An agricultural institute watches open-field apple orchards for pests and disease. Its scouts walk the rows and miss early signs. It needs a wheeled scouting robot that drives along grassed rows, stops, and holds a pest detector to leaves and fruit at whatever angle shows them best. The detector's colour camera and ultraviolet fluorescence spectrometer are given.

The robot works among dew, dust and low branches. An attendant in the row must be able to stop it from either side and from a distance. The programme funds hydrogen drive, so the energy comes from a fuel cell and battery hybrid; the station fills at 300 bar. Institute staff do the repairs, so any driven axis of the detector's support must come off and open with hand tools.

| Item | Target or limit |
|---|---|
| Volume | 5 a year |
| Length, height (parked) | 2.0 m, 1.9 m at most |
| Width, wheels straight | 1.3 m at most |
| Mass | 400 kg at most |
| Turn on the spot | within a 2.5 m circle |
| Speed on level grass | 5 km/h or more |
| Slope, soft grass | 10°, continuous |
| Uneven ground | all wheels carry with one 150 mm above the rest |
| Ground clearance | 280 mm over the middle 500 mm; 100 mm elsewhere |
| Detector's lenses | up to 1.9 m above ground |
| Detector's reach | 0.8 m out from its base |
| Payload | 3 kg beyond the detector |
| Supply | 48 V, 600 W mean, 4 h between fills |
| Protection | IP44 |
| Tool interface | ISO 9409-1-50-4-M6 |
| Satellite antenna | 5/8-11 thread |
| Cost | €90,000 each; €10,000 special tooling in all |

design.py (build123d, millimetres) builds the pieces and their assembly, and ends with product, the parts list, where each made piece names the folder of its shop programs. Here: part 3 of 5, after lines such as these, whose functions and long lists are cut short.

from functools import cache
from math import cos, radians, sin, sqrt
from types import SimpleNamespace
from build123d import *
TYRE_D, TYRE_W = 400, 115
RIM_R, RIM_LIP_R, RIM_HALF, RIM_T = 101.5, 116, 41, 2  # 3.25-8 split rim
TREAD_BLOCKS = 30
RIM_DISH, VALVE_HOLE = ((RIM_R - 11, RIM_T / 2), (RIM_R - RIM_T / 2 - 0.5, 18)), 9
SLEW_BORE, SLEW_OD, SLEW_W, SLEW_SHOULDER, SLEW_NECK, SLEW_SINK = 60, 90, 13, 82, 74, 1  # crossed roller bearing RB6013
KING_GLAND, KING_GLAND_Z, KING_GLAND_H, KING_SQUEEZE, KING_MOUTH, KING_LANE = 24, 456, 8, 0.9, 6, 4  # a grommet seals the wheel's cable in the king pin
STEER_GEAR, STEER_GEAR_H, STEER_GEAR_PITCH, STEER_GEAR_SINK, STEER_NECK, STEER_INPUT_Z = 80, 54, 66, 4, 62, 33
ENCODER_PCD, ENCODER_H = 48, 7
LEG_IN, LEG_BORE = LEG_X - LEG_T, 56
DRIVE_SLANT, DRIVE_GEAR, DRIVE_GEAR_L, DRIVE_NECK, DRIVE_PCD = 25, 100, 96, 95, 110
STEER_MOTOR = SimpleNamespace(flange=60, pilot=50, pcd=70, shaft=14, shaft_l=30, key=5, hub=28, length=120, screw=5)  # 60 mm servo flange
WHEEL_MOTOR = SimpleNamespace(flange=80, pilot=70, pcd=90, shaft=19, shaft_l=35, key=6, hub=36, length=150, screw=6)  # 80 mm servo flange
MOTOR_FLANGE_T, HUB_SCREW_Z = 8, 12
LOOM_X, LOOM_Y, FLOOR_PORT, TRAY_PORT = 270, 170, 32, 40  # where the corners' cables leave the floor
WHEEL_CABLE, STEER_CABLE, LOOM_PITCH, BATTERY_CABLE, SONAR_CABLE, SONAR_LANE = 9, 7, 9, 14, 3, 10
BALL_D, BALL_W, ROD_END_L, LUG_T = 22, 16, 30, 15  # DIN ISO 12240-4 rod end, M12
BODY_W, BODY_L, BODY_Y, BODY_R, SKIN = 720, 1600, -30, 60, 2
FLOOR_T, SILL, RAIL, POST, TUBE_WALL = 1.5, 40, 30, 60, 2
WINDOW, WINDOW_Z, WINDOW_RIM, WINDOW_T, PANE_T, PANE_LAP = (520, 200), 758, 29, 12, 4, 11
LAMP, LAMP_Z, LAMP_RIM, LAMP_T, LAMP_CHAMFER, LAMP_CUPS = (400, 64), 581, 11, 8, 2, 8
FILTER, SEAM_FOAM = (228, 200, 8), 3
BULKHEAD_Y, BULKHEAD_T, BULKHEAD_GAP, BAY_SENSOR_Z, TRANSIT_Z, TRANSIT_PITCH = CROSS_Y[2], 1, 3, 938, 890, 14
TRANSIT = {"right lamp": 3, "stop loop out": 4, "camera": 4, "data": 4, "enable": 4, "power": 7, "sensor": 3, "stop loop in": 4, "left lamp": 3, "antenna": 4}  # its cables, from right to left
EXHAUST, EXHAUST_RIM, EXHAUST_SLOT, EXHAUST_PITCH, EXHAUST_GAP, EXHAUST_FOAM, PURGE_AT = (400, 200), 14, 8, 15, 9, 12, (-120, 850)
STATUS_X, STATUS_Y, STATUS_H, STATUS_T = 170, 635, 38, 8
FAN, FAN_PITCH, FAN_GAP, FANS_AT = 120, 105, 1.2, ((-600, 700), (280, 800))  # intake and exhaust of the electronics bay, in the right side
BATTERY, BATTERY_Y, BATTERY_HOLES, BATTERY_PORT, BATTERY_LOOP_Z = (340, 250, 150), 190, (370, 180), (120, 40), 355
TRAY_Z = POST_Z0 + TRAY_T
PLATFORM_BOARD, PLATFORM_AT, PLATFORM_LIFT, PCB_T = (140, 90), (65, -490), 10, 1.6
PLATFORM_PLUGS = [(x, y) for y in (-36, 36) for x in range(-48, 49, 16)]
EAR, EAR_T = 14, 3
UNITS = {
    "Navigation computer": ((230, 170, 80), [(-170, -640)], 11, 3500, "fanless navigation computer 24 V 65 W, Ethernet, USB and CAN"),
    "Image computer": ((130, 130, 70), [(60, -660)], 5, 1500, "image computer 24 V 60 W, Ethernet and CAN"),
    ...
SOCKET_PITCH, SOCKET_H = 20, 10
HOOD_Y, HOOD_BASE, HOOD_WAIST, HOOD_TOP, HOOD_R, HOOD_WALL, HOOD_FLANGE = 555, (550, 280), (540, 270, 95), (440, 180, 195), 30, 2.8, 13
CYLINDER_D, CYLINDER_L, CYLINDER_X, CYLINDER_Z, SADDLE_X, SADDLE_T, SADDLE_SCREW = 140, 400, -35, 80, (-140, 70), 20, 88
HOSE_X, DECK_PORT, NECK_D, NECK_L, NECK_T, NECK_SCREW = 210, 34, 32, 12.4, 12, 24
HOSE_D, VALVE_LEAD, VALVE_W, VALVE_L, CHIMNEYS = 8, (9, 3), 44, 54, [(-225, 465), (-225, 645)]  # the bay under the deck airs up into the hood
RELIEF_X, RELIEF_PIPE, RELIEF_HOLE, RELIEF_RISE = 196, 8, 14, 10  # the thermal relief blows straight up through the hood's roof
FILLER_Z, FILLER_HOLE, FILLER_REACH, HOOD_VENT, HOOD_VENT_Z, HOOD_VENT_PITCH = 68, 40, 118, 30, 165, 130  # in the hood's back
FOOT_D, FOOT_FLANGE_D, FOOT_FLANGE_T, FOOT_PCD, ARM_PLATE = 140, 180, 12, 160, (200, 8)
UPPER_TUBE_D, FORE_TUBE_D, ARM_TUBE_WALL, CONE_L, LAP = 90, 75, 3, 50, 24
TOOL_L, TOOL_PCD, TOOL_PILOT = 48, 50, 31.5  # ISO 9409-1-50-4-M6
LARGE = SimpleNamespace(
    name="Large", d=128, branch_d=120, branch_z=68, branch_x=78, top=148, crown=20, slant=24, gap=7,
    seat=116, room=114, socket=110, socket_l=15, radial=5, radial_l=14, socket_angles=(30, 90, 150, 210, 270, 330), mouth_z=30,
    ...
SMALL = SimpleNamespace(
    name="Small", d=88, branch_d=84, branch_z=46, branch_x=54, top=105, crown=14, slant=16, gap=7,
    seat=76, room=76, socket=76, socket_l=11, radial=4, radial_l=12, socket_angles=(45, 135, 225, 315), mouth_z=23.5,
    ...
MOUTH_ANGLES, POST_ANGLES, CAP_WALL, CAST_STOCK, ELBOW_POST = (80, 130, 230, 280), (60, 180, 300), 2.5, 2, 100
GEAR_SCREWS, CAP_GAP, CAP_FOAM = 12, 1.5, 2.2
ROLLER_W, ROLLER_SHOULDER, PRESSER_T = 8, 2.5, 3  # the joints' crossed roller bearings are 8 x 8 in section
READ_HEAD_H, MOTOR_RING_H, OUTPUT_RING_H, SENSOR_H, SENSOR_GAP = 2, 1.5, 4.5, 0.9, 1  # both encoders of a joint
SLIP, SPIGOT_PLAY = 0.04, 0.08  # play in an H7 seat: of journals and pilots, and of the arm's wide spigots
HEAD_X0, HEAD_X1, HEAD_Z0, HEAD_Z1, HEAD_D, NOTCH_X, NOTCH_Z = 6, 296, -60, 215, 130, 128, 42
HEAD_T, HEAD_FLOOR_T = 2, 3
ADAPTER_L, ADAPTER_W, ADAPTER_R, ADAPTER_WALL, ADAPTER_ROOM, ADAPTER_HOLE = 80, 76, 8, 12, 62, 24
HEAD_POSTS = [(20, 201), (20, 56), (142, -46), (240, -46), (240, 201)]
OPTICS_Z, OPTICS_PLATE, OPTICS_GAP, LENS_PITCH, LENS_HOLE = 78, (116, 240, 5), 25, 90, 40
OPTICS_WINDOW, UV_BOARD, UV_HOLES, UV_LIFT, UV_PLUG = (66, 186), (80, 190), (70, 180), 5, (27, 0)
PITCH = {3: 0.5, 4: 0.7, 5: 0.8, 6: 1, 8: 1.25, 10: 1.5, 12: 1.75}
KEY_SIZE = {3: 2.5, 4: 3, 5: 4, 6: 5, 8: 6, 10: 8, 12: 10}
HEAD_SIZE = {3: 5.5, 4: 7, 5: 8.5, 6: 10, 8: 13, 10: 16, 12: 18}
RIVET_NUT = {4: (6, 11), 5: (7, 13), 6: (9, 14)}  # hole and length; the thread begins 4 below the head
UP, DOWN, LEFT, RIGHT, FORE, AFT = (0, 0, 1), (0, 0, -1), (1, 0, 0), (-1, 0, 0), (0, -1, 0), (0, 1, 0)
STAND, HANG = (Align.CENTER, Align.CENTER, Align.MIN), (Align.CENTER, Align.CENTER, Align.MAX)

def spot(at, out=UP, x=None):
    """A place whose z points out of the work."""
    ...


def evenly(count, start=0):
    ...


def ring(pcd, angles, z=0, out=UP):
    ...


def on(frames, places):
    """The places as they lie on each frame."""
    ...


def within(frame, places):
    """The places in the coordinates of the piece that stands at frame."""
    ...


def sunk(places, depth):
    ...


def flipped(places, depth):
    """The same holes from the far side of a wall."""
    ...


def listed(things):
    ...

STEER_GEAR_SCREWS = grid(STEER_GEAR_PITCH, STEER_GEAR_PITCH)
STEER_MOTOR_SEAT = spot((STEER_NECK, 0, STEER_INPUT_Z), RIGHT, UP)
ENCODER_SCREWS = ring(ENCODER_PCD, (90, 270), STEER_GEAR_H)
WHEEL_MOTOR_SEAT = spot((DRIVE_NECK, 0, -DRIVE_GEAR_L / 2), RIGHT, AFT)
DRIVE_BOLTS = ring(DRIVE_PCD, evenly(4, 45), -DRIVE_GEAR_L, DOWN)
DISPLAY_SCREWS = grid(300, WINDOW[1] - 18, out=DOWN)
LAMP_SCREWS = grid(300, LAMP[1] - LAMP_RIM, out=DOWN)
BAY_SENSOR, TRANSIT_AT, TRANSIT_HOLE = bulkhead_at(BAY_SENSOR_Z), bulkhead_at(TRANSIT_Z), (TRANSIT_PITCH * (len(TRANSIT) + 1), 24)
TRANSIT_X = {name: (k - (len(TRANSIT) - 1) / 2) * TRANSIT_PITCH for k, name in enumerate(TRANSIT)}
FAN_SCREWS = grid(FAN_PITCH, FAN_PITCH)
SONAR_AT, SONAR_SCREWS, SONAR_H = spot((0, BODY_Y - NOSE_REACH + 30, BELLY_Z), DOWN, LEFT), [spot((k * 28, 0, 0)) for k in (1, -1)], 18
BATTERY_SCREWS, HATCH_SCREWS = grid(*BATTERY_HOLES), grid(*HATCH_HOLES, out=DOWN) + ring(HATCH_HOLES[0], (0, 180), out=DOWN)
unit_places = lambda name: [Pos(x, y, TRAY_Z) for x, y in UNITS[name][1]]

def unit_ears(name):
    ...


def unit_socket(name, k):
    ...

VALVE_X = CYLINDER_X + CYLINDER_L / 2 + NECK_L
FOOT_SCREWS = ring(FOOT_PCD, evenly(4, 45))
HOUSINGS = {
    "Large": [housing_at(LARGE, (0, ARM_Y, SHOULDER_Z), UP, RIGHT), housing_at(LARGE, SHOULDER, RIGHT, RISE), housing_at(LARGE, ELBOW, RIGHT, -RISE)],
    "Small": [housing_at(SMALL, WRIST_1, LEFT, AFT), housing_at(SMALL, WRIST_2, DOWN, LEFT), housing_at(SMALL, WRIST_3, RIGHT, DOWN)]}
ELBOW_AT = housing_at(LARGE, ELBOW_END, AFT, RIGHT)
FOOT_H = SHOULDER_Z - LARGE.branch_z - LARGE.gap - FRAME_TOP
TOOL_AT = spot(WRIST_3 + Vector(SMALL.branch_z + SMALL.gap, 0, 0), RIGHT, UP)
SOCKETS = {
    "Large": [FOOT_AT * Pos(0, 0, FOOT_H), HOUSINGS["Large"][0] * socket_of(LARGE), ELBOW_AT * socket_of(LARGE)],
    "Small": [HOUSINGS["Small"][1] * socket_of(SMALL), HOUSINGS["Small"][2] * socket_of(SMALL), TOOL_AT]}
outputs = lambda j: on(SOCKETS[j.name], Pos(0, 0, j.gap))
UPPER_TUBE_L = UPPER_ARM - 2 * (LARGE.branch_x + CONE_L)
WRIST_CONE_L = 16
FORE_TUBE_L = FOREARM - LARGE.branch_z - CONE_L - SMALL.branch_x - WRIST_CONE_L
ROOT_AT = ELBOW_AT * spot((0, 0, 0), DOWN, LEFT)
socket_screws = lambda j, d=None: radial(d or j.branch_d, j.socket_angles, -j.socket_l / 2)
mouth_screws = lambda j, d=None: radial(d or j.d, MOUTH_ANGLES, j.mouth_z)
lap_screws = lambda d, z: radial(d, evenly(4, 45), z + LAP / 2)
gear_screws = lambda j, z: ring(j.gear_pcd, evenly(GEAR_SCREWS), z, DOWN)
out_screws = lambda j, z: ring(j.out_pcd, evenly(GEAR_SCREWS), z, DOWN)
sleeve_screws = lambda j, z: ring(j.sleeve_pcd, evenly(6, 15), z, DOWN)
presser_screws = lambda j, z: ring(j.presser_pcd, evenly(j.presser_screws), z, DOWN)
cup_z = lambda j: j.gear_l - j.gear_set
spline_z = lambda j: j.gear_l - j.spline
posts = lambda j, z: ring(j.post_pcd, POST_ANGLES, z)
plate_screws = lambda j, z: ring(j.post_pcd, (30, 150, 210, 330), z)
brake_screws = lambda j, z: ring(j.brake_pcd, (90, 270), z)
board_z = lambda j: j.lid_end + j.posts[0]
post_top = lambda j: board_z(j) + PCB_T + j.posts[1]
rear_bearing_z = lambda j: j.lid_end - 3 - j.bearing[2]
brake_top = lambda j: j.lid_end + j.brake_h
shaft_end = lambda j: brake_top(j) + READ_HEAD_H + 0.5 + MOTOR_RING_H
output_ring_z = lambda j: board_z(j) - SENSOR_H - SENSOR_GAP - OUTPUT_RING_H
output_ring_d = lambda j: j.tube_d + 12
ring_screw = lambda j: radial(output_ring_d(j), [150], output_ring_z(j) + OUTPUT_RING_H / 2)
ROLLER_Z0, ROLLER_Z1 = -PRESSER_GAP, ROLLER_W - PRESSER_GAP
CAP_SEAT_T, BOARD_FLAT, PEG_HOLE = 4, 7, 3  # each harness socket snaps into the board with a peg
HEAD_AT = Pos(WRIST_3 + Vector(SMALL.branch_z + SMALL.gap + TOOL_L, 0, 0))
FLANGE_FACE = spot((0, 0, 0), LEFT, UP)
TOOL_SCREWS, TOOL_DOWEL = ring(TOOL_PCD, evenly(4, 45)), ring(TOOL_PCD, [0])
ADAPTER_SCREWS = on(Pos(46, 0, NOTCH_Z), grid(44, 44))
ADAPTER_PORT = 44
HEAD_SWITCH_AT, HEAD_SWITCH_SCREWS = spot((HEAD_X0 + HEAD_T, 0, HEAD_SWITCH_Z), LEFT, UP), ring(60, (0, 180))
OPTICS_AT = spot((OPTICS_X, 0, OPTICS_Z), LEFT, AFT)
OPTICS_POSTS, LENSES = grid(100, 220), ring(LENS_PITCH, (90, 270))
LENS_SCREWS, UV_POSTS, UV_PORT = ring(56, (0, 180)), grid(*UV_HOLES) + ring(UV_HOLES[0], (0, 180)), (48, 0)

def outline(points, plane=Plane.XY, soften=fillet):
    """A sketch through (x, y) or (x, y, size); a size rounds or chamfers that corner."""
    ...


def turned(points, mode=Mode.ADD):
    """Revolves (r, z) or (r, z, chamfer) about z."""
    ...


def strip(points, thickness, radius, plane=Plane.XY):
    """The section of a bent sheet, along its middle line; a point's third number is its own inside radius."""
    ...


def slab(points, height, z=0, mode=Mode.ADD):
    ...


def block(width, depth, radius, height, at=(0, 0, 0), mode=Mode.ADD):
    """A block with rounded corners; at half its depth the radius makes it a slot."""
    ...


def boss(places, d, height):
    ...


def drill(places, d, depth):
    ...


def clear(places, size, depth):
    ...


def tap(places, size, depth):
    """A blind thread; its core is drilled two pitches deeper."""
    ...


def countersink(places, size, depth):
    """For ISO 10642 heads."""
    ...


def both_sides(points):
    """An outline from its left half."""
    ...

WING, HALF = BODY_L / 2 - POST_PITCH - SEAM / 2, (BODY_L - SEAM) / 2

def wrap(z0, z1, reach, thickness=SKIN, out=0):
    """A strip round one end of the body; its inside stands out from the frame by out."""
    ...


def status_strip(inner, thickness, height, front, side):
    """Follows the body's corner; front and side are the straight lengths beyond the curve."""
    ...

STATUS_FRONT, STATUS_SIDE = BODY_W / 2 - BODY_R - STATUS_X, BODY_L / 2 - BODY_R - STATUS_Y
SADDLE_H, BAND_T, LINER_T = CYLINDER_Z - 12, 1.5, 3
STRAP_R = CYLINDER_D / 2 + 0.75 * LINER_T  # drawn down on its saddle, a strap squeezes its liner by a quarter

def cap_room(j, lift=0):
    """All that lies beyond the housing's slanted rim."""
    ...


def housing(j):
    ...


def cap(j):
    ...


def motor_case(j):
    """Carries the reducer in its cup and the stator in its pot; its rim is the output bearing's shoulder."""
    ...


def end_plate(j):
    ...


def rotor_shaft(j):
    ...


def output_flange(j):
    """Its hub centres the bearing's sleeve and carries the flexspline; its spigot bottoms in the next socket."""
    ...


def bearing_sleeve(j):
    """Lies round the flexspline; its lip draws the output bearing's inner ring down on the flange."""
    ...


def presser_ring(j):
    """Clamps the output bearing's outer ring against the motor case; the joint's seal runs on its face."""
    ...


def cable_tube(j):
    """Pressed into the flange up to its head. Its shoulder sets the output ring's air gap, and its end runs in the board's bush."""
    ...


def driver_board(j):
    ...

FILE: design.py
def make_arm_foot():
    j, top = LARGE, FOOT_H
    with BuildPart() as part:
        turned([(j.socket / 2 - 3, 0, 1), (FOOT_FLANGE_D / 2, 0, 0.5), (FOOT_FLANGE_D / 2, FOOT_FLANGE_T, 1), (FOOT_D / 2, FOOT_FLANGE_T), (FOOT_D / 2, top - 34), (j.branch_d / 2, top - 17),
                (j.branch_d / 2, top, 0.3), (j.socket / 2, top, 0.5), (j.socket / 2, top - j.socket_l), (j.socket / 2 - 3, top - j.socket_l)])
        clear(sunk(FOOT_SCREWS, -FOOT_FLANGE_T), 8, FOOT_FLANGE_T)
        countersink(on(Pos(0, 0, top), socket_screws(j)), j.radial, 8)
    return part.part


def tube_end(spigot, spigot_l, bore, collar, cone_l, tube):
    """Goes into a housing at z < 0 and into a tube beyond its cone."""
    sleeve, end = (tube - 2 * ARM_TUBE_WALL - 0.3) / 2, cone_l + LAP
    turned([(bore / 2, -spigot_l, 0.5), ((spigot - SPIGOT_PLAY) / 2, -spigot_l, 0.5), ((spigot - SPIGOT_PLAY) / 2, 0), (collar / 2, 0), (collar / 2, 4), (tube / 2, cone_l),
            (sleeve, cone_l), (sleeve, end, 1), (sleeve - 7, end, 1), (sleeve - 7, cone_l - 4), (bore / 2, 0.4 * cone_l - 4)])
    drill(lap_screws(2 * sleeve, cone_l), 4, 8)


def make_upper_arm_end():
    j = LARGE
    with BuildPart() as part:
        tube_end(j.socket, j.socket_l - 1, j.socket - 18, j.branch_d, CONE_L, UPPER_TUBE_D)
        drill(socket_screws(j, j.socket), j.radial, 11)
    return part.part


ROOT_L = post_top(LARGE) - ELBOW_POST


def make_forearm_root():
    j = LARGE
    here = lambda places: within(ROOT_AT, on(ELBOW_AT, places))
    with BuildPart() as part:
        tube_end(j.seat, ROOT_L, j.post_pcd - 8, j.d, CONE_L, FORE_TUBE_D)
        tap(here(mouth_screws(j, j.seat)), j.radial, 11)
        tap(here(posts(j, ROOT_L)), 3, 8)
    return part.part


def make_forearm_end():
    j = SMALL
    with BuildPart() as part:
        tube_end(j.socket, j.socket_l - 1, j.recess + 2, j.branch_d, WRIST_CONE_L, FORE_TUBE_D)
        drill(socket_screws(j, j.socket), j.radial, 10)
    return part.part


def arm_tube(d, length):
    with BuildPart() as part:
        boss(Location(), d, length)
        drill(Pos(0, 0, length), d - 2 * ARM_TUBE_WALL, length)
        countersink(lap_screws(d, 0) + lap_screws(d, length - LAP), 4, ARM_TUBE_WALL + 1)
    return part.part


def make_upper_arm_tube():
    return arm_tube(UPPER_TUBE_D, UPPER_TUBE_L)


def make_forearm_tube():
    return arm_tube(FORE_TUBE_D, FORE_TUBE_L)


def make_tool_flange():
    j, face = SMALL, -TOOL_L
    here = lambda places: within(TOOL_AT, on(HEAD_AT * FLANGE_FACE, places))
    with BuildPart() as part:
        turned([(j.socket / 2, 0, 0.5), (j.branch_d / 2, 0, 0.3), (j.branch_d / 2, face + 7, 3), (31.5, face + 7), (31.5, face, 0.5), (TOOL_PILOT / 2, face, 0.5),
                (TOOL_PILOT / 2, face + 13), (j.socket / 2 - 2, face + 13), (j.socket / 2 - 2, -j.socket_l), (j.socket / 2, -j.socket_l)])
        countersink(socket_screws(j), j.radial, 6)
        drill(here(TOOL_SCREWS + TOOL_DOWEL), 6, 13)
    return part.part


# ================================================================ Detector head
def make_head_adapter():
    with BuildPart() as part:
        block(ADAPTER_W + 4, ADAPTER_W, ADAPTER_R, ADAPTER_L, FLANGE_FACE * Pos(NOTCH_Z - ADAPTER_W / 2 - 2, 0))
        block(ADAPTER_ROOM, ADAPTER_ROOM, ADAPTER_R + 2, ADAPTER_L, FLANGE_FACE * Pos(0, 0, ADAPTER_WALL), Mode.SUBTRACT)
        wall = lambda places: on(FLANGE_FACE * Pos(0, 0, ADAPTER_WALL), places)
        clear(wall(TOOL_SCREWS), 6, ADAPTER_WALL)
        drill(wall(TOOL_DOWEL), 6, ADAPTER_WALL)
        drill(wall(Location()), ADAPTER_HOLE, ADAPTER_WALL)
        drill(ADAPTER_SCREWS, 5, NOTCH_Z - ADAPTER_ROOM / 2 + 1)
        drill(Pos(ADAPTER_PORT, 0, NOTCH_Z), ADAPTER_HOLE, NOTCH_Z - ADAPTER_ROOM / 2)
    return part.part


def make_head_side():
    """One is welded in as the back; the other is the cover."""
    r = 2 * HEAD_T
    with BuildPart() as part:
        slab([(HEAD_X0, NOTCH_Z, 1), (NOTCH_X, NOTCH_Z, HEAD_FLOOR_T), (NOTCH_X, HEAD_Z0, 2 * HEAD_FLOOR_T), (HEAD_X1, HEAD_Z0, 1), (HEAD_X1, HEAD_Z1, r), (HEAD_X0, HEAD_Z1, r)], HEAD_T)
        clear([Pos(*p, HEAD_T) for p in HEAD_POSTS], 4, HEAD_T)
    return part.part


def make_head_roof():
    t = HEAD_T / 2
    with BuildPart() as part:
        points = [(HEAD_X0 + t, NOTCH_Z + HEAD_FLOOR_T), (HEAD_X0 + t, HEAD_Z1 - t), (HEAD_X1 - t, HEAD_Z1 - t), (HEAD_X1 - t, HEAD_Z0 + HEAD_FLOOR_T)]
        extrude(strip(points, HEAD_T, HEAD_T, Plane.XZ), HEAD_D / 2 - HEAD_T, both=True)
        wall = OPTICS_AT * Pos(0, 0, OPTICS_GAP + HEAD_T)
        block(*OPTICS_WINDOW, 15, -HEAD_T, wall, Mode.SUBTRACT)
        clear(on(wall, OPTICS_POSTS) + on(HEAD_SWITCH_AT, HEAD_SWITCH_SCREWS), 4, HEAD_T)
    return part.part


def make_head_floor():
    t = HEAD_FLOOR_T / 2
    with BuildPart() as part:
        points = [(HEAD_X0, NOTCH_Z + t), (NOTCH_X + t, NOTCH_Z + t), (NOTCH_X + t, HEAD_Z0 + t), (HEAD_X1, HEAD_Z0 + t)]
        extrude(strip(points, HEAD_FLOOR_T, HEAD_FLOOR_T, Plane.XZ), HEAD_D / 2 - HEAD_T, both=True)
        clear(sunk(ADAPTER_SCREWS, -HEAD_FLOOR_T), 5, HEAD_FLOOR_T)
        drill(Pos(ADAPTER_PORT, 0, NOTCH_Z + HEAD_FLOOR_T), ADAPTER_HOLE, HEAD_FLOOR_T)
    return part.part


def make_optical_plate():
    width, height, t = OPTICS_PLATE
    with BuildPart() as part:
        block(width, height, 5, -t)
        drill(LENSES, LENS_HOLE, t)
        drill(OPTICS_POSTS, 4, t)
        drill(UV_POSTS, 3, t)
        clear(on(LENSES, LENS_SCREWS), 3, t)
        drill(Pos(*UV_PORT), 12, t)  # the lamp board's lead
    return part.part


def make_ultraviolet_board():
    with BuildPart() as part:
        block(*UV_BOARD, 3, PCB_T)
        drill(sunk(LENSES, -PCB_T), LENS_HOLE, PCB_T)
        drill(sunk(UV_POSTS, -PCB_T), 3.2, PCB_T)
    return part.part


# ================================================================ Bought parts, to their catalogue sizes
def hexagon(across, height, z=0, mode=Mode.ADD):
    with BuildSketch(Plane.XY.offset(z)) as sketch:
        RegularPolygon(across / 2, 6, major_radius=False)
    extrude(sketch.sketch, height, mode=mode)


@cache
def screw(standard, size, length):
    r, head = size / 2, HEAD_SIZE[size] / 2
    heads = {
        "ISO4762": [(r, 0), (head, 0), (head, size, size / 10), (0, size)],
        "ISO7380": [(r, 0), (0.95 * size, 0), (0.95 * size, 0.08 * size), (0.75 * size, 0.35 * size), (0.42 * size, 0.55 * size), (0, 0.55 * size)],
        "ISO10642": [(r, -0.62 * size), (1.12 * size, 0), (0, 0)],
        "ISO4017": [(r, 0), (0, 0)], "ISO4026": [(r, 0), (0, 0)]}
    with BuildPart() as part:
        turned([(0, -length), (r, -length, size / 10), *heads[standard]])
        if standard == "ISO4017":
            hexagon(HEAD_SIZE[size], 0.65 * size)
        else:
            hexagon(KEY_SIZE[size] if standard == "ISO4762" else 0.6 * size, -0.4 * size, heads[standard][-1][1], Mode.SUBTRACT)
    return part.part


@cache
def revolved(*points):
    with BuildPart() as part:
        turned(points)
    return part.part


def collar(bore, outside, z0, z1):
    return revolved((bore / 2, z0), (outside / 2, z0), (outside / 2, z1), (bore / 2, z1))


def nut(size, across, height):
    with BuildPart() as part:
        hexagon(across, height)
        drill(Pos(0, 0, height), size, height)
    return part.part


def slotted_nut(size, outside, height, face):
    """DIN 981; its narrow face bears on the inner ring alone."""
    with BuildPart() as part:
        turned([(size / 2, 0), (face / 2, 0), (outside / 2, 0.29 * (outside - face)), (outside / 2, height), (size / 2, height)])
        with PolarLocations(outside / 2, 4):
            Box(5, 6, height, align=STAND, mode=Mode.SUBTRACT)
    return part.part


def standoff(size, length):
    with BuildPart() as part:
        hexagon(HEAD_SIZE[size], length)
        boss(spot((0, 0, 0), DOWN), size, stud(size))
        drill(Pos(0, 0, length), size, min(length - 1, 2.5 * size))
    return part.part


def spacer(size, length):
    with BuildPart() as part:
        hexagon(HEAD_SIZE[size], length)
        drill([Pos(0, 0, length), spot((0, 0, 0), DOWN)], size, 2.5 * size)
    return part.part


def rivet_nut(size):
    """Flush head on z = 0. It is drawn without the bulge that setting raises behind the wall."""
    hole, length = RIVET_NUT[size]
    return revolved((size / 2 + 0.2, 0), (hole / 2, 0), (hole / 2, -length, 0.3), (size / 2, -length), (size / 2, -4), (size / 2 + 0.2, -4))


stud = lambda size: 2 * size
dowel = lambda d, length: revolved((0, 0), (d / 2 + 0.005, 0, 0.6), (d / 2 + 0.005, length, 0.6), (0, length))
bush = lambda bore, outside, length, flange_d, flange_t: revolved((bore / 2, -length), (outside / 2 + 0.03, -length, 0.5), (outside / 2 + 0.03, 0), (flange_d / 2, 0), (flange_d / 2, flange_t), (bore / 2, flange_t, 0.5))
lip_seal = lambda shaft, seat, width: revolved((shaft / 2, 0), (seat / 2 + 0.05, 0), (seat / 2 + 0.05, width), (seat / 2 - 1.5, width), (seat / 2 - 1.5, 1.5), (shaft / 2 + 2, 1.5), (shaft / 2 + 2, width - 1), (shaft / 2, width - 1))


def grommet(hole, wall, lip, head=2, blind=False):
    """Its head stands on z = 0."""
    r, bore = hole / 2, 0 if blind else hole / 2 - lip
    return revolved((bore, head), (r + lip, head), (r + lip, 0), (r, 0), (r, -wall), (r + lip / 4, -wall), (r - lip / 4, -wall - 3), (bore, -wall - 3))


def cable_entry(*cables, hole=FLOOR_PORT, wall=FLOOR_T):
    """A split grommet that seals and grips its cables, each given as x, y and diameter."""
    with BuildPart() as part:
        add(grommet(hole, wall, 4, 8, blind=True))
        for x, y, d in cables:
            drill(Pos(x, y, 8), d, wall + 12)
    return part.part


def transit():
    """Seals each cable that passes the bulkhead."""
    width, height = TRANSIT_HOLE
    with BuildPart() as part:
        block(width + 8, height + 8, height, 8)
        block(width, height, height, -BULKHEAD_T)
        block(width + 2, height + 2, height, -3, (0, 0, -BULKHEAD_T))
        for name, d in TRANSIT.items():
            drill(Pos(TRANSIT_X[name], 0, 8), d, BULKHEAD_T + 11)
    return part.part


def exhaust_collar():
    with BuildPart() as part:
        block(*[size + 2 * EXHAUST_RIM for size in EXHAUST], 8, EXHAUST_FOAM)
        block(*EXHAUST, 4, EXHAUST_FOAM, mode=Mode.SUBTRACT)
    return part.part


def hood_vent():
    """Its slits fall outward; the mesh behind them is not drawn."""
    with BuildPart() as part:
        add(grommet(HOOD_VENT, HOOD_WALL, 3, 3, blind=True))
        with Locations((1.5, 0, -1.4)), GridLocations(3, 0, 4, 1):
            Box(0.9, 16, 20, rotation=(0, -40, 0), mode=Mode.SUBTRACT)
    return part.part


def king_gland():
    """Split, and squeezed in the king pin's counterbore."""
    with BuildPart() as part:
        turned([(0, 0), (KING_GLAND / 2 + KING_SQUEEZE, 0, 1.5), (KING_GLAND / 2 + KING_SQUEEZE, -KING_GLAND_H), (0, -KING_GLAND_H)])
        drill(Pos(KING_LANE, 0), WHEEL_CABLE, KING_GLAND_H)
    return part.part


def v_ring(shaft, outside, width):
    """Stretched on its shaft; its lip is drawn 0.6 into the face at z = 0."""
    bore, r = 0.975 * shaft / 2, outside / 2
    return revolved((bore, -width), (r, -width), (r, 0.6), (r - 1.5, 0.6), (r - 1.5, 0), (bore, 0))


def cap_seal(j):
    """Foam cord round the housing's rim, squeezed by a third."""
    with BuildPart() as part:
        add(collar(j.d - 2 * CAP_WALL - 1, j.d - 1, 0, j.top))
        extrude(cap_room(j), j.d, both=True, mode=Mode.INTERSECT)
        extrude(cap_room(j, CAP_FOAM), j.d, both=True, mode=Mode.SUBTRACT)
    return part.part


def seam_seal(width=SKIN):
    """Foam strip along an edge of the band, squeezed by a third."""
    with BuildPart() as part:
        wrap(-SEAM_FOAM / 2, SEAM_FOAM / 2, HALF, width)
    return part.part


def strap_liner():
    r = STRAP_R - LINER_T / 2
    with BuildPart() as part:
        extrude(strip(both_sides([(r, -4), (r, r, STRAP_R - LINER_T - 1)]), LINER_T, LINER_T), SADDLE_T / 2, both=True)
    return part.part


def pad(width, depth, height):
    with BuildPart() as part:
        block(width, depth, 4, height)
    return part.part


def adapter_plug():
    with BuildPart() as part:
        block(ADAPTER_ROOM + 8, ADAPTER_ROOM + 8, ADAPTER_R + 2, 2)
        block(ADAPTER_ROOM + 0.6, ADAPTER_ROOM + 0.6, ADAPTER_R + 2.3, -6)
    return part.part


def grease_nipple():
    """DIN 71412, with a long hexagon."""
    with BuildPart() as part:
        turned([(0, -4), (3, -4, 0.5), (3, 10), (2.2, 11), (2.2, 13), (3.25, 14), (3.25, 15.5), (1.5, 18), (0, 18)])
        hexagon(7, 10)
    return part.part


def tyre_valve():
    r = VALVE_HOLE / 2
    return revolved((0, -3), (r + 0.2, -3, 0.5), (r + 0.2, 5), (3.8, 8), (3.8, 20), (4.8, 20), (4.8, 29, 1), (0, 29))


def feather_key(key):
    with BuildPart() as part:
        block(key[2], key[0], key[0], key[1])
    return part.part


def keyed_sleeve(bore, outside, z0, z1, key):
    with BuildPart() as part:
        add(collar(bore, outside, z0, z1))
        with Locations((0, 0, z0)):
            Box(bore / 2 + key[1] / 2 - 0.2, key[0] + 0.04, z1 - z0, align=(Align.MIN, Align.CENTER, Align.MIN), mode=Mode.SUBTRACT)
    return part.part


def motor_screws(motor):
    return ring(motor.pcd, evenly(4, 45))


def servo_case(motor):
    """Its flange face is z = 0, its shaft points to +z, and its plug lies on +x."""
    with BuildPart() as part:
        block(motor.flange, motor.flange, 5, -motor.length)
        with Locations(*on(Pos(0, 0, -MOTOR_FLANGE_T), ring(motor.pcd + 12, evenly(4, 45)))):
            Cylinder(motor.screw + 6.5, motor.length, align=HANG, mode=Mode.SUBTRACT)
        boss(Location(), motor.pilot - SLIP, 3)
        block(16, 24, 3, 26, (motor.flange / 2 + 7, 0, 10 - motor.length))
        clear(motor_screws(motor), motor.screw, MOTOR_FLANGE_T)
        drill(Pos(0, 0, 3), motor.shaft + 0.2, motor.length - 20)
    return part.part


def servo_shaft(motor):
    """It comes with its feather key."""
    with BuildPart() as part:
        turned([(0, 25 - motor.length), (motor.shaft / 2, 25 - motor.length), (motor.shaft / 2, motor.shaft_l, 1), (0, motor.shaft_l)])
        block(motor.shaft_l - 10, motor.key, motor.key, motor.key, spot((motor.shaft / 2 - motor.key / 2 - 0.5, 0, motor.shaft_l / 2 + 2), LEFT, UP))
    return part.part


hub_screw = lambda motor: spot((-motor.shaft / 2 - 6, 0, HUB_SCREW_Z), RIGHT)
servo_plug = lambda motor: spot((motor.flange / 2 + 8, 0, 36 - motor.length))


def gearbox_neck(seat, motor, length, reach):
    """The motor's flange on a right-angle gearbox."""
    block(motor.flange, motor.flange, 5, length, seat)
    drill(flipped(seat, 0), motor.pilot, 3.5)
    drill(flipped(seat, 0), motor.hub + 0.2, reach)
    drill(seat * spot((-motor.flange / 2, 0, HUB_SCREW_Z), RIGHT), 7, motor.flange)  # the key reaches the hub's screw here
    drill(flipped(on(seat, motor_screws(motor)), 0), motor.screw, 14)


def gearbox_input(motor, reach):
    with BuildPart() as part:
        add(keyed_sleeve(motor.shaft, motor.hub, 4, motor.shaft_l + 1, (motor.key, motor.key)))
        boss(Pos(0, 0, motor.shaft_l + 1), motor.hub, reach - motor.shaft_l - 1)
        drill(sunk(hub_screw(motor), -4), 5, 12)
    return part.part


def steering_gear_case():
    with BuildPart() as part:
        block(STEER_GEAR, STEER_GEAR, 8, STEER_GEAR_H)
        boss(spot((0, 0, 0), DOWN), SLEW_NECK - 0.2, 2)
        gearbox_neck(STEER_MOTOR_SEAT, STEER_MOTOR, STEER_NECK - STEER_GEAR / 2 + 1, STEER_NECK)
        drill(Pos(0, 0, STEER_GEAR_H), 43.2, STEER_GEAR_H + 2)
        clear(sunk(STEER_GEAR_SCREWS, -STEER_GEAR_H), 5, STEER_GEAR_H + 2)
        drill(sunk(STEER_GEAR_SCREWS, -STEER_GEAR_H), 9.5, STEER_GEAR_SINK)
        drill(ENCODER_SCREWS, 3, 7)
    return part.part


def ring_encoder_case():
    with BuildPart() as part:
        add(collar(38.2, 56, 0, ENCODER_H))
        clear(ring(ENCODER_PCD, (90, 270), ENCODER_H), 3, ENCODER_H)
    return part.part


def wheel_gear_case():
    with BuildPart() as part:
        block(DRIVE_GEAR, DRIVE_GEAR, 12, -DRIVE_GEAR_L)
        boss(Location(), LEG_BORE - 0.4, 2)
        gearbox_neck(WHEEL_MOTOR_SEAT, WHEEL_MOTOR, DRIVE_NECK - DRIVE_GEAR / 2 + 1, DRIVE_NECK)
        drill(Pos(0, 0, 2), 45.2, DRIVE_GEAR_L + 2)
        clear(DRIVE_BOLTS, 8, DRIVE_GEAR_L)
    return part.part


def tyre():
    r, w = TYRE_D / 2, TYRE_W / 2
    outer = [(RIM_R - 0.7, 24), (RIM_R - 0.4, RIM_HALF - 4), (RIM_LIP_R + 1, RIM_HALF + 4), (150, w + 2, 50), (r - 6, w - 5, 24)]
    inner = [(r - 16, w - 14, 16), (150, w - 6, 40), (RIM_LIP_R, 30)]
    with BuildPart() as part:
        below = lambda points: [(x, -z, *rest) for x, z, *rest in points[::-1]]
        revolve(outline(outer + [(r, 0)] + below(outer) + below(inner) + inner, Plane.XZ), Axis.Z)
        for z in (-24, -8, 8, 24):
            add(collar(TYRE_D - 16, TYRE_D + 10, z - 2, z + 2), mode=Mode.SUBTRACT)
        for z, start in ((46, 0), (-46, 180 / TREAD_BLOCKS)):
            with Locations((0, 0, z)), PolarLocations(r - 2, TREAD_BLOCKS, start):
                Box(18, 7, 32, mode=Mode.SUBTRACT)
    return part.part


def rod_end_eye():
    """The ball's axis is z, the shank points along x."""
    with BuildPart() as part:
        Cylinder(16, 12)
        boss(spot((12, 0, 0), LEFT), 12, ROD_END_L + 10)
        Sphere(BALL_D / 2 + 0.03, mode=Mode.SUBTRACT)
    return part.part


def rod_end_ball():
    with BuildPart() as part:
        Sphere(BALL_D / 2)
        Box(BALL_D, BALL_D, BALL_W, mode=Mode.INTERSECT)
        Cylinder(6.02, BALL_W, mode=Mode.SUBTRACT)
    return part.part


def unit(name):
    """A cased unit with two ears, cooling fins and a row of keyed sockets."""
    (width, depth, height), _, count, *_ = UNITS[name]
    with BuildPart() as part:
        block(width, depth, 4, height)
        block(width + 2 * EAR, depth - 10, 3, EAR_T)
        if depth >= 100:
            with Locations((0, 14, height)), GridLocations(16, 0, width // 16 - 1, 1):
                Box(10, depth - 40, 16, mode=Mode.SUBTRACT)
        for k in range(count):
            x, y, _ = unit_socket(name, k)
            block(15, 15, 2, SOCKET_H, (x, y, height))
        clear(sunk(unit_ears(name), -EAR_T), 4, EAR_T)
    return part.part

BATTERY_PLUG = spot((BATTERY_PORT[0], 30 - BATTERY[1] / 2, BATTERY[2] + 13), FORE, LEFT)  # lies flat and faces the gap between the batteries


def battery():
    with BuildPart() as part:
        block(*BATTERY[:2], 10, BATTERY[2])
        block(48, 26, 3, -50, BATTERY_PLUG * Pos(0, -0.5))
        block(BATTERY_HOLES[0] + 24, BATTERY_HOLES[1] + 40, 6, EAR_T)
        clear(sunk(BATTERY_SCREWS, -EAR_T), 6, EAR_T)
    return part.part


def display():
    with BuildPart() as part:
        block(400, 112, 4, -28)
        for x in (-150, 150):
            block(24, WINDOW[1] - 4, 4, -2, (x, 0, 0))
        clear(flipped(DISPLAY_SCREWS, 0), 4, 2)
    return part.part


def lamp_bar():
    width, height = [size - 2 * LAMP_RIM - 1 for size in LAMP]
    with BuildPart() as part:
        block(width, height, height, 44, (0, 0, -36))
        block(330, LAMP[1], 4, -2)
        with Locations((0, 0, 8)), GridLocations((width - height) / (LAMP_CUPS - 1), 0, LAMP_CUPS, 1):
            Cone(5, 18, 12, align=HANG, mode=Mode.SUBTRACT)
        clear(flipped(LAMP_SCREWS, 0), 4, 2)
    return part.part


def status_light():
    with BuildPart() as part:
        extrude(*status_strip(BODY_R + 3.1, STATUS_T - 2.5, 12, STATUS_FRONT - 24.2, 56.8), dir=UP)
    return part.part


def fan():
    with BuildPart() as part:
        block(FAN, FAN, 6, -25)
        drill(Location(), FAN - 6, 22)
        boss(Pos(0, 0, -22), 42, 20)
        with Locations((0, 0, -12)), PolarLocations(37, 7):
            Box(36, 22, 1.5, rotation=(40, 0, 0))
        drill(FAN_SCREWS, 4, 25)
    return part.part


def fan_gasket():
    """Keeps splash from passing by the fan's filter mat; squeezed by a fifth."""
    t = 1.25 * FAN_GAP
    with BuildPart() as part:
        block(FAN + 4, FAN + 4, 6, t)
        drill(Pos(0, 0, t), FAN - 4, t)
        clear(sunk(FAN_SCREWS, -t), 4, t)
    return part.part


def cased(width, depth, height, holes, size, radius=4):
    """A small sensor that stands on z = 0, with threads in its underside."""
    with BuildPart() as part:
        block(width, depth, radius, height)
        drill(flipped(holes, 0), size, 2 * size)
    return part.part


def ground_sensor():
    with BuildPart() as part:
        block(72, 36, 4, SONAR_H)
        clear(sunk(SONAR_SCREWS, -SONAR_H), 4, SONAR_H)
    return part.part


def puck(points, holes, size):
    with BuildPart() as part:
        turned(points)
        drill(flipped(holes, 0), size, 2 * size)
    return part.part


def panel_device(barrel, *head):
    """Goes through a 22.5 hole; its head stands on z = 0."""
    return revolved((0, -barrel), (11, -barrel, 1), (11, 0), *head)


stop_body = lambda d, height: panel_device(50, (d / 2, 0), (d / 2, height, height / 4), (0, height))
stop_head = lambda z: revolved((0, z), (12, z), (12, z + 8), (20, z + 10), (20, z + 20), (15, z + 24), (0, z + 26))


def gas_cylinder():
    r, z = CYLINDER_D / 2, CYLINDER_L / 2
    with BuildPart() as part:
        revolve(outline([(0, -z), (r, -z, 55), (r, z, 45), (NECK_D / 2, z), (NECK_D / 2, z + NECK_L), (9, z + NECK_L), (9, z - 8), (r - 8, z - 8, 37), (r - 8, 8 - z, 47), (0, 8 - z)], Plane.XZ), Axis.Z)
    return part.part


def gas_valve():
    """Hose downward, relief upward, solenoid forward and filling nipple aft."""
    with BuildPart() as part:
        block(VALVE_W, VALVE_W, 8, VALVE_L)
        boss(spot((0, 0, 0), DOWN), 18, 16)
        boss(spot((0, 0, VALVE_PORT), FORE), 14, 36)
        boss(spot((0, 0, VALVE_L / 2), RIGHT), 28, 56)
        boss(spot((0, FILLER_Z - CYLINDER_Z, VALVE_L / 2), LEFT), 12, FILLER_REACH)
        boss(spot((0, 0, RELIEF_X - VALVE_X), AFT), 14, VALVE_W / 2 + 12)
        drill(RELIEF_SEAT * Pos(0, 0, 12), RELIEF_PIPE, 12)
    return part.part


VALVE_PORT, RELIEF_SEAT = HOSE_X - VALVE_X, spot((0, VALVE_W / 2, RELIEF_X - VALVE_X), AFT)
RELIEF_L = HOOD_TOP[2] + RELIEF_RISE - CYLINDER_Z - VALVE_W / 2


def lens_unit(width, depth, length):
    """Its face is z = 0 and its lens passes the optical plate."""
    with BuildPart() as part:
        block(width, depth, 4, -length)
        turned([(0, 0), (18, 0), (18, 25, 1), (15, 25), (14, 22), (0, 23)])
        drill(LENS_SCREWS, 3, 8)
    return part.part


def optics_window():
    with BuildPart() as part:
        block(OPTICS_WINDOW[0] + 14, OPTICS_WINDOW[1] + 14, 4, -3)
    return part.part


def gear_case(j):
    with BuildPart() as part:
        add(collar(j.cup_d + 0.2, j.gear_d - SLIP, spline_z(j), j.gear_l))
        clear(gear_screws(j, spline_z(j)), j.gear_screw, j.spline)
    return part.part


def gear_output(j):
    """The cup with its threaded clamp ring; its wall is drawn 1 thick."""
    r, boss_r, floor = j.cup_d / 2, j.out_hub / 2, cup_z(j)
    with BuildPart() as part:
        turned([(j.out_pilot / 2, floor), (r, floor), (r, j.gear_l - 1), (r - 1, j.gear_l - 1), (r - 1, floor + 1), (boss_r, floor + 1), (boss_r, floor + j.out_t), (j.out_pilot / 2, floor + j.out_t)])
        drill(out_screws(j, floor), j.out_screw, j.out_t)
    return part.part


def output_ring(j):
    with BuildPart() as part:
        add(collar(j.tube_d, output_ring_d(j), output_ring_z(j), output_ring_z(j) + OUTPUT_RING_H))
        drill(ring_screw(j), 3, 7)
    return part.part


def brake_body(j):
    with BuildPart() as part:
        add(collar(j.bearing[0] + 7.2, j.brake_d, 0, j.brake_h))
        block(10, j.brake_pcd + 9, 4, 3)
        drill(Pos(0, 0, 3), j.bearing[0] + 7.2, 3)
        clear(brake_screws(j, 3), 3, 3)
    return part.part


# ================================================================ Lists of pieces, bodies and places
PIECES, PLACES, BODIES, LENGTH = {}, {}, {"frame": []}, {}
STEEL, STRONG_STEEL, SHAFT_STEEL, SHEET, ALLOY, CASTING = "mild steel S235", "structural steel S355", "alloy steel 42CrMo4", "aluminium 5052-H32", "aluminium 6061-T6", "aluminium A356"
BLACK, WHITE, GREY, SLATE, SILVER, BRIGHT = "#26272c paint", "#eef0f2 paint", "#d5d8dc paint", "#3c4152 plastic", "#9aa1ab paint", "aluminium"
CHARCOAL, DARK, GLASS = "#34363f paint", "black plastic", "#1b2220 plastic"


def copies(name, shape, places, bodies, entry):
    """Lists a piece and places its copies; several bodies share them evenly, in turn."""
    PIECES[name], PLACES[name] = entry, listed(places)
    for k in range(len(PLACES[name])):
        body = listed(bodies)[k * len(listed(bodies)) // len(PLACES[name])]
        BODIES.setdefault(body, []).append(f"{name}-{k + 1}")
    return [place * shape for place in PLACES[name]]


def made(name, shape, places, material, finish, bodies="frame"):
    return copies(name, shape, places, bodies, {"folder": name.lower().replace(" ", "_"), "material": material, "finish": finish})


def bought(name, shape, places, what, finish, grams, bodies="frame", **more):
    return copies(name, shape, places, bodies, {"bought": what, "finish": finish, "grams": grams, **more})


def standard(name, shape, places, what, bodies="frame", finish="stainless steel"):
    return copies(name, shape, places, bodies, {"bought": what, "finish": finish})


def screws(name, kind, size, length, places, grip, bodies="frame", **more):
    """Screws that stand grip above the places."""
    LENGTH[name] = length
    return standard(name, screw(kind, size, length), sunk(places, -grip), f"{kind} M{size}x{length}", bodies, **more)


def threads(places, size, depth, male=False, pitch=None):
    return [{"male": male, "d": size, "pitch": pitch or PITCH[size], "from": tuple(p.position), "to": tuple((p * Pos(0, 0, -depth)).position)} for p in listed(places)]


def standoffs(name, size, length, places, bodies="frame"):
    LENGTH[name] = stud(size)
    ends = threads(Location(), size, stud(size), True) + threads(Pos(0, 0, length), size, min(length - 1, 2.5 * size))
    return bought(name, standoff(size, length), places, f"hexagon standoff M{size} x {length}, male and female", "stainless steel", round(size**2 * length / 50), bodies, threads=ends)


def rivet_nuts(name, size, places):
    LENGTH[name] = length = RIVET_NUT[size][1]
    return bought(name, rivet_nut(size), places, f"blind rivet nut M{size}, flush head", "stainless steel", size / 3, threads=threads(Pos(0, 0, -4), size, length - 4))


def panel_part(name, shape, places, what, finish, grams):
    return bought(name, shape, places, what, finish, grams, threads=threads(Location(), 22, 14, True, 1.5))


def module(j, cases, outs, rotors):
    """The copies in three joint modules of one size, by the last words of their names."""
    at, out, lot = HOUSINGS[j.name], outputs(j), {}
    size, (bore, outside, width), large = 32 if j is LARGE else 20, j.bearing, j is LARGE
    gear = f"flat strain wave gear set size {size}, 100:1, {j.gear_d} x {j.gear_set}, hollow"
    roller, encoder = f"crossed roller bearing {j.roller_name}, {j.roller} x {j.seat} x {ROLLER_W}", f"inductive ring encoder 3.3 V, bore {bore - 1}, air gap 0.5"
    motor = f"frameless servo motor {j.stator_d} mm, 48 V, " + ("2.6 N m rated up to 2200 rpm, 600 W" if large else "0.45 N m rated up to 3000 rpm, 150 W")
    brake = f"spring-applied brake 48 V {8 if large else 4} W, {2.5 if large else 0.6} N m, {j.brake_d} x {j.brake_h}"
    bearings, lift = on(at, [Pos(0, 0, j.web - width), Pos(0, 0, rear_bearing_z(j))]), lambda z: on(at, Pos(0, 0, z))
    weigh = lambda grams: round(grams * (1 if large else 0.33))

    def enter(how, name, *args, **more):
        lot[name] = how(f"{j.name} {name}", *args, **more)

    enter(made, "housing", housing(j), at + [ELBOW_AT] * large, CASTING, GREY, cases + ["forearm"] * large)
    enter(made, "cap", cap(j), at + [ELBOW_AT] * large, "PA12", SLATE, cases + ["forearm"] * large)
    enter(made, "motor case", motor_case(j), at, ALLOY, BRIGHT, cases)
    enter(made, "end plate", end_plate(j), at, ALLOY, BRIGHT, cases)
    enter(made, "rotor shaft", rotor_shaft(j), at, "stainless steel 303", "stainless steel", rotors)
    enter(made, "output flange", output_flange(j), out, ALLOY, BRIGHT, outs)
    enter(made, "bearing sleeve", bearing_sleeve(j), out, ALLOY, BRIGHT, outs)
    enter(made, "presser ring", presser_ring(j), at, ALLOY, "black anodised aluminium", cases)
    enter(made, "cable tube", cable_tube(j), out, "stainless steel 303", "stainless steel", outs)
    enter(made, "driver board", driver_board(j), lift(board_z(j)), "FR4", "green plastic", cases)
    enter(bought, "circular spline", gear_case(j), at, gear, "steel", 260 if large else 65, cases)
    enter(bought, "flexspline", gear_output(j), out, gear, "steel", 150 if large else 45, outs, threads=threads(out_screws(j, cup_z(j)), j.out_screw, j.out_t))
    enter(bought, "wave generator", collar(bore - 0.94, j.cup_d - 2.2, spline_z(j) + 0.5, j.gear_l - 1), at, gear, "steel", 200 if large else 50, rotors)
    enter(bought, "roller inner", collar(j.roller, j.roller + ROLLER_W - 0.2, ROLLER_Z0, ROLLER_Z1), out, roller, "steel", 77 if large else 42, outs)
    enter(bought, "roller outer", collar(j.roller + ROLLER_W + 0.2, j.seat - 0.01, ROLLER_Z0, ROLLER_Z1), at, roller, "steel", 83 if large else 48, cases)
    enter(bought, "stator", collar(j.rotor_d + (1 if large else 2.6), j.stator_d, *j.stator_z), at, motor, "copper", 480 if large else 110, cases)
    enter(bought, "rotor", collar(j.rotor_seat, j.rotor_d + (0 if large else 1.6), *j.stator_z), at, motor, "blackened steel", 170 if large else 34, rotors)
    enter(standard, "bearing inner", collar(bore, bore + 3.8, 0, width), bearings, f"BEARING {j.bearing_name}", rotors)
    enter(standard, "bearing outer", collar(bore + 4, outside, 0, width), bearings, f"BEARING {j.bearing_name}", cases)
    enter(bought, "brake", brake_body(j), lift(j.lid_end), brake, "blackened steel", 200 if large else 120, cases)
    enter(bought, "brake hub", collar(bore - 0.94, bore + 7, 0.5, j.brake_h), lift(j.lid_end), brake, "steel", weigh(35), rotors)
    enter(bought, "read head", collar(bore + 8, bore + 24, 0, READ_HEAD_H), lift(brake_top(j)), encoder, "green plastic", 8, cases)
    enter(bought, "motor ring", collar(bore - 0.94, bore + 16, -MOTOR_RING_H, 0), lift(shaft_end(j)), encoder, "green plastic", 3, rotors)
    enter(bought, "output ring", output_ring(j), out, "absolute encoder magnet ring on a steel hub", "blackened steel", 12, outs, threads=threads(ring_screw(j), 3, 6))
    hub = j.roller + 2 * ROLLER_SHOULDER
    enter(bought, "seal", v_ring(hub, hub + 10, j.gap - PRESSER_T - 0.3), on(out, Pos(0, 0, ROLLER_Z0 - PRESSER_T)), f"V-ring seal {hub:g} NBR", "black rubber", weigh(9), outs, material="rubber NBR")
    enter(bought, "cap seal", cap_seal(j), at + [ELBOW_AT] * large, "self-adhesive EPDM foam cord 2.5 x 2.2", "black rubber", 1, cases + ["forearm"] * large, material="foam")
    enter(bought, "tube bush", bush(j.tube_d + 0.02, j.tube_d + 2, PCB_T, j.tube_d + 5, 1), lift(board_z(j) + PCB_T), f"flanged plain bush {j.tube_d} x {j.tube_d + 2}, polymer", DARK, 0.4, cases, material="acetal (POM)")
    enter(bought, "lead sleeve", collar(j.lead[1] - 1.2, j.lead[1] - SLIP, j.pot_end, j.lid_end), on(at, Pos(j.lead[0], 0)), f"silicone sleeve {j.lead[1]} across", "black rubber", 0.2, cases, material="silicone")
    enter(screws, "gear screw", "ISO4762", j.gear_screw, j.gear_screw_l, on(at, gear_screws(j, j.gear_l)), j.spline, cases, finish="blackened steel")
    enter(screws, "output screw", "ISO4762", j.out_screw, j.out_screw_l, on(out, out_screws(j, 0)), j.plate, outs, finish="blackened steel")
    enter(screws, "sleeve screw", "ISO4762", j.sleeve_screw, j.sleeve_screw_l, on(out, sleeve_screws(j, 0)), j.sleeve_grip, outs, finish="blackened steel")
    enter(screws, "ring screw", "ISO4026", 3, 6, on(out, ring_screw(j)), -SLIP / 2, outs)
    enter(screws, "presser screw", "ISO7380", 3, 10, on(at, presser_screws(j, ROLLER_Z0)), PRESSER_T, cases, finish="blackened steel")
    enter(screws, "mouth screw", "ISO10642", j.radial, j.radial_l, on(at + [ELBOW_AT] * large, mouth_screws(j)), 0, cases + ["forearm"] * large)
    enter(screws, "socket screw", "ISO10642", j.radial, j.radial_l, on(SOCKETS[j.name], socket_screws(j)), 0, outs)
    enter(screws, "brake screw", "ISO4762", 3, 10, on(at, brake_screws(j, j.lid_end)), 3, cases)
    enter(screws, "plate screw", "ISO4762", 3, 18 if large else 16, on(at, plate_screws(j, j.lid_end)), 0, cases)
    enter(screws, "cap screw", "ISO4762", 3, 10, on(at + [ELBOW_AT] * large, posts(j, post_top(j))), CAP_SEAT_T, cases + ["forearm"] * large)
    enter(standoffs, "board post", 3, j.posts[0], on(at, posts(j, j.lid_end)), cases)
    enter(standoffs, "cap post", 3, j.posts[1], on(at, posts(j, board_z(j) + PCB_T)), cases)
    return lot


def tray_unit(name):
    return bought(name, unit(name), unit_places(name), UNITS[name][4], "#4a4e57 paint", UNITS[name][3])


# ================================================================ Order of assembly
def of(name, k=0, shares=1):
    """The k-th of so many equal shares of a piece's copies."""
    count = len(PLACES[name]) // shares
    return [f"{name}-{k * count + n + 1}" for n in range(count)]


def place_of(copy):
    name, _, number = copy.rpartition("-")
    return PLACES[name][int(number) - 1]


def put(names, way=1, travel=None):
    """Steps that bring the copies from a direction, or from their own +z (1) or -z (-1)."""
    steps = {}
    for copy in [c for n in listed(names) for c in (of(n) if n in PLACES else [n])]:
        heading = Plane(place_of(copy)).z_dir * way if isinstance(way, int) else Vector(way).normalized()
        key = tuple(round(v, 4) + 0.0 for v in heading)
        steps.setdefault(key, {"put": [], "from": key, "travel": travel or LENGTH.get(copy.rpartition("-")[0], 40) + 3})["put"].append(copy)
    return list(steps.values())


def lead(names, *moves):
    """A step in several straight moves, from the copies' place outward."""
    return [{"put": listed(names), "path": [tuple(move) for move in moves]}]


def group(name, way, travel, *steps):
    return [{"group": name, "steps": sum(steps, [])}, {"put": [f"@{name}"], "from": tuple(way), "travel": travel}]


def pairs(first, second, how):
    """Joins each copy of the first list to its share of the second."""
    first, second = [of(n) if isinstance(n, str) else n for n in (first, second)]
    count = max(len(first), len(second))
    return [[first[k * len(first) // count], second[k * len(second) // count], how] for k in range(count)]


def nearest(name, hosts, how):
    """Joins each copy of a piece to the nearest copy of another."""
    return [[copy, min(of(hosts), key=lambda host: (place_of(host).position - place_of(copy).position).length), how] for copy in of(name)]


def module_copies(j, k, *names):
    """The large housing, its cap and their screws have a fourth copy at the elbow."""
    return [c for n in names for c in of(f"{j.name} {n}", k, 4 if j is LARGE and n in ("housing", "cap", "cap seal", "mouth screw", "cap screw") else 3)]


def module_steps(j, k):
    """One joint module, built on the bench in its housing."""
    axis, own = Plane(HOUSINGS[j.name][k]).z_dir, lambda *names: module_copies(j, k, *names)
    inner, outer = own("bearing inner"), own("bearing outer")
    return [
        *put(own("motor case")), *put([inner[0], outer[0]], 1, 60), *put(own("stator"), 1, 50),
        *group(f"{j.name} rotor {k + 1}", axis, 80, put(own("rotor shaft")), put(own("rotor"), 1, 70)),
        *put([inner[1], outer[1]], 1, 40), *put(own("end plate"), 1, 40), *put(own("plate screw")), *put(own("lead sleeve"), 1, 20), *put(own("brake", "brake hub"), 1, 30), *put(own("brake screw")),
        *put(own("read head", "motor ring"), 1, 10), *put(own("circular spline", "flexspline", "wave generator"), -1, 40), *put(own("gear screw")), *put(own("board post")),
        *put(own("housing"), 1, 150), *put(own("mouth screw")),
        *group(f"{j.name} output {k + 1}", -axis, 130, put(own("output flange")), put(own("seal"), 1, 25), put(own("presser ring"), 1, 25),
               group(f"{j.name} output bearing {k + 1}", axis, 25, put(own("bearing sleeve")), put(own("roller inner", "roller outer"), -1, 15)), put(own("sleeve screw")), put(own("cable tube"), -1, 135)),
        *put(own("presser screw")), *put(own("output screw")), *group(f"{j.name} ring {k + 1}", axis, 50, put(own("output ring")), put(own("ring screw"))),
        *group(f"{j.name} board {k + 1}", axis, 50, put(own("driver board")), put(own("tube bush"), 1, 10)), *put(own("cap post"))]


def cap_steps(j, k):
    """A cap goes on once its module is mounted and plugged in."""
    return put(module_copies(j, k, "cap seal"), 1, 130) + put(module_copies(j, k, "cap"), 1, 130) + put(module_copies(j, k, "cap screw"), 1, 30)


def module_joins(j):
    n = lambda name: f"{j.name} {name}"
    return (pairs(n("stator"), n("motor case"), "glue") + pairs(n("rotor"), n("rotor shaft"), "glue") + pairs(n("bearing inner"), n("rotor shaft"), "press")
            + pairs(of(n("bearing outer"))[::2], n("motor case"), "press") + pairs(of(n("bearing outer"))[1::2], n("end plate"), "press")
            + pairs(n("wave generator"), n("rotor shaft"), "glue") + pairs(n("brake hub"), n("rotor shaft"), "glue") + pairs(n("motor ring"), n("rotor shaft"), "glue")
            + pairs(n("roller inner"), n("bearing sleeve"), "press") + pairs(n("cable tube"), n("output flange"), "press")
            + pairs(n("read head"), n("brake"), "glue") + pairs(n("tube bush"), n("driver board"), "press") + pairs(n("lead sleeve"), n("end plate"), "glue") + pairs(n("cap seal"), n("housing"), "glue"))


def corner_steps(k):
    """One corner, from its housing down to its wheel."""
    own, out, hand = lambda *names: [c for n in names for c in of(n, k, 4)], Vector(LEFT if k < 2 else RIGHT), "Left" if k < 2 else "Right"
    return [
        *put(of(f"{hand} corner housing", k % 2, 2)), *put(own("Shoe dowel"), -out), *put(own("Cable bush"), 1, 20),
        *group(f"king pin {k + 1}", DOWN, 110, put(own("King pin")),
               group(f"retainer {k + 1}", UP, 110, put(own("Bearing retainer")), put(own("King pin seal"), UP, 15)),
               put(own("Slewing inner ring", "Slewing outer ring"), UP, 100), put(own("King pin nut"), UP, 90), put(own("King pin key"), 1, 15), put(own("Leg dowel"), DOWN, 15), put(own("King pin grommet"), DOWN, 40)),
        *put(own("Retainer screw")), *put(own("Drain plug")),
        *group(f"steering drive {k + 1}", UP, 100, put(own("Steering gear case", "Steering gear output", "Steering gear input"), UP),
               put(own("Steering motor", "Steering motor shaft"), -1, 45), put(own("Steering motor screw")), put(own("Steering hub screw"), 1, 30)),
        *put(own("Steering gear screw")), *put(own("Steering encoder", "Steering encoder ring"), UP, 40), *put(own("Encoder screw")), *put(own("Corner lid"), UP), *put(own("Lid screw")),
        *group(f"leg {k + 1}", DOWN, 30, put(own("Leg")), put(own("Leg duct"), -out), put(own("Slot guard"), DOWN, 30)), *put(own("Leg screw")),
        *group(f"hub {k + 1}", out, 110, put(own("Hub carrier")), put(own("Hub inner ring", "Hub outer ring"), -out, 60), put(own("Hub seal"), out, 15),
               put(own("Wheel axle"), out, 170), put(own("Axle nut"), -out, 100), put(own("Axle key"), 1, 15)),
        *put(own("Carrier screw")),
        *group(f"wheel drive {k + 1}", -out, 100, put(own("Wheel gear case", "Wheel gear output", "Wheel gear input"), UP),
               put(own("Wheel motor", "Wheel motor shaft"), -1, 50), put(own("Wheel motor screw")), put(own("Wheel hub screw"), 1, 40)),
        *put(own("Axle washer"), 1, 20), *put(own("Axle screw")),
        *put(of("Left drive guard" if k in (0, 3) else "Right drive guard", k // 2, 2), -out, 110), *put(own("Drive bolt")),
        *group(f"wheel {k + 1}", out, 90, put(own("Tyre")), put(own("Rim half"), 1, 80), put(own("Rim bolt")), put(own("Rim nut"), 1, 20), put(own("Tyre valve"), 1, 10)), *put(own("Wheel bolt"))]


# ================================================================ Cables
def cable(d, *legs, finish="black rubber"):
    """A cable through corners that are rounded to three diameters. A name among them is the body for the corners that follow."""
    body, points = "frame", []
    for leg in legs:
        if isinstance(leg, str):
            body = leg
        else:
            points += [(body, Vector(p)) for p in (leg if isinstance(leg, list) else [leg])]
    ways = [(b - a).normalized() for (_, a), (_, b) in zip(points, points[1:])]
    through = [(*points[0], ways[0])]
    for (body, p), a, b in zip(points[1:-1], ways, ways[1:]):
        reach = 3.05 * d * (a - b).length / (a + b).length
        through += [(body, p - a * reach, a), (body, p + b * reach, b)] if reach > 0.5 else [(body, p, a)]
    through.append((*points[-1], ways[-1]))
    return {"d": d, "finish": finish, "through": [[body, [round(v, 1) for v in p], [round(v, 3) for v in way]] for body, p, way in through]}


def along(frame, *points):
    return [(frame * Pos(p)).position for p in points]


def tail(place, length):
    """The straight end of a cable at a terminal that faces along the place's z."""
    return along(place, (0, 0, 0), (0, 0, length))


def plug(name, k, copy=0):
    return unit_places(name)[copy] * Pos(unit_socket(name, k))


def pin(k):
    return Pos(*PLATFORM_AT, TRAY_Z + PLATFORM_LIFT + PCB_T) * Pos(*PLATFORM_PLUGS[k])


def behind(place, depth):
    return flipped(place, depth)[0]


def link(d, start, end, z, *via, finish="black rubber"):
    """A cable between two terminals inside the body, run at height z."""
    def stub(place):
        way = Plane(place).z_dir
        return [place.position, Vector(place.position.X, place.position.Y, z)] if abs(way.Z) > 0.9 else tail(place, 6 * d)
    return cable(d, stub(start), [(*p, z) if len(p) == 2 else p for p in via], stub(end)[::-1], finish=finish)
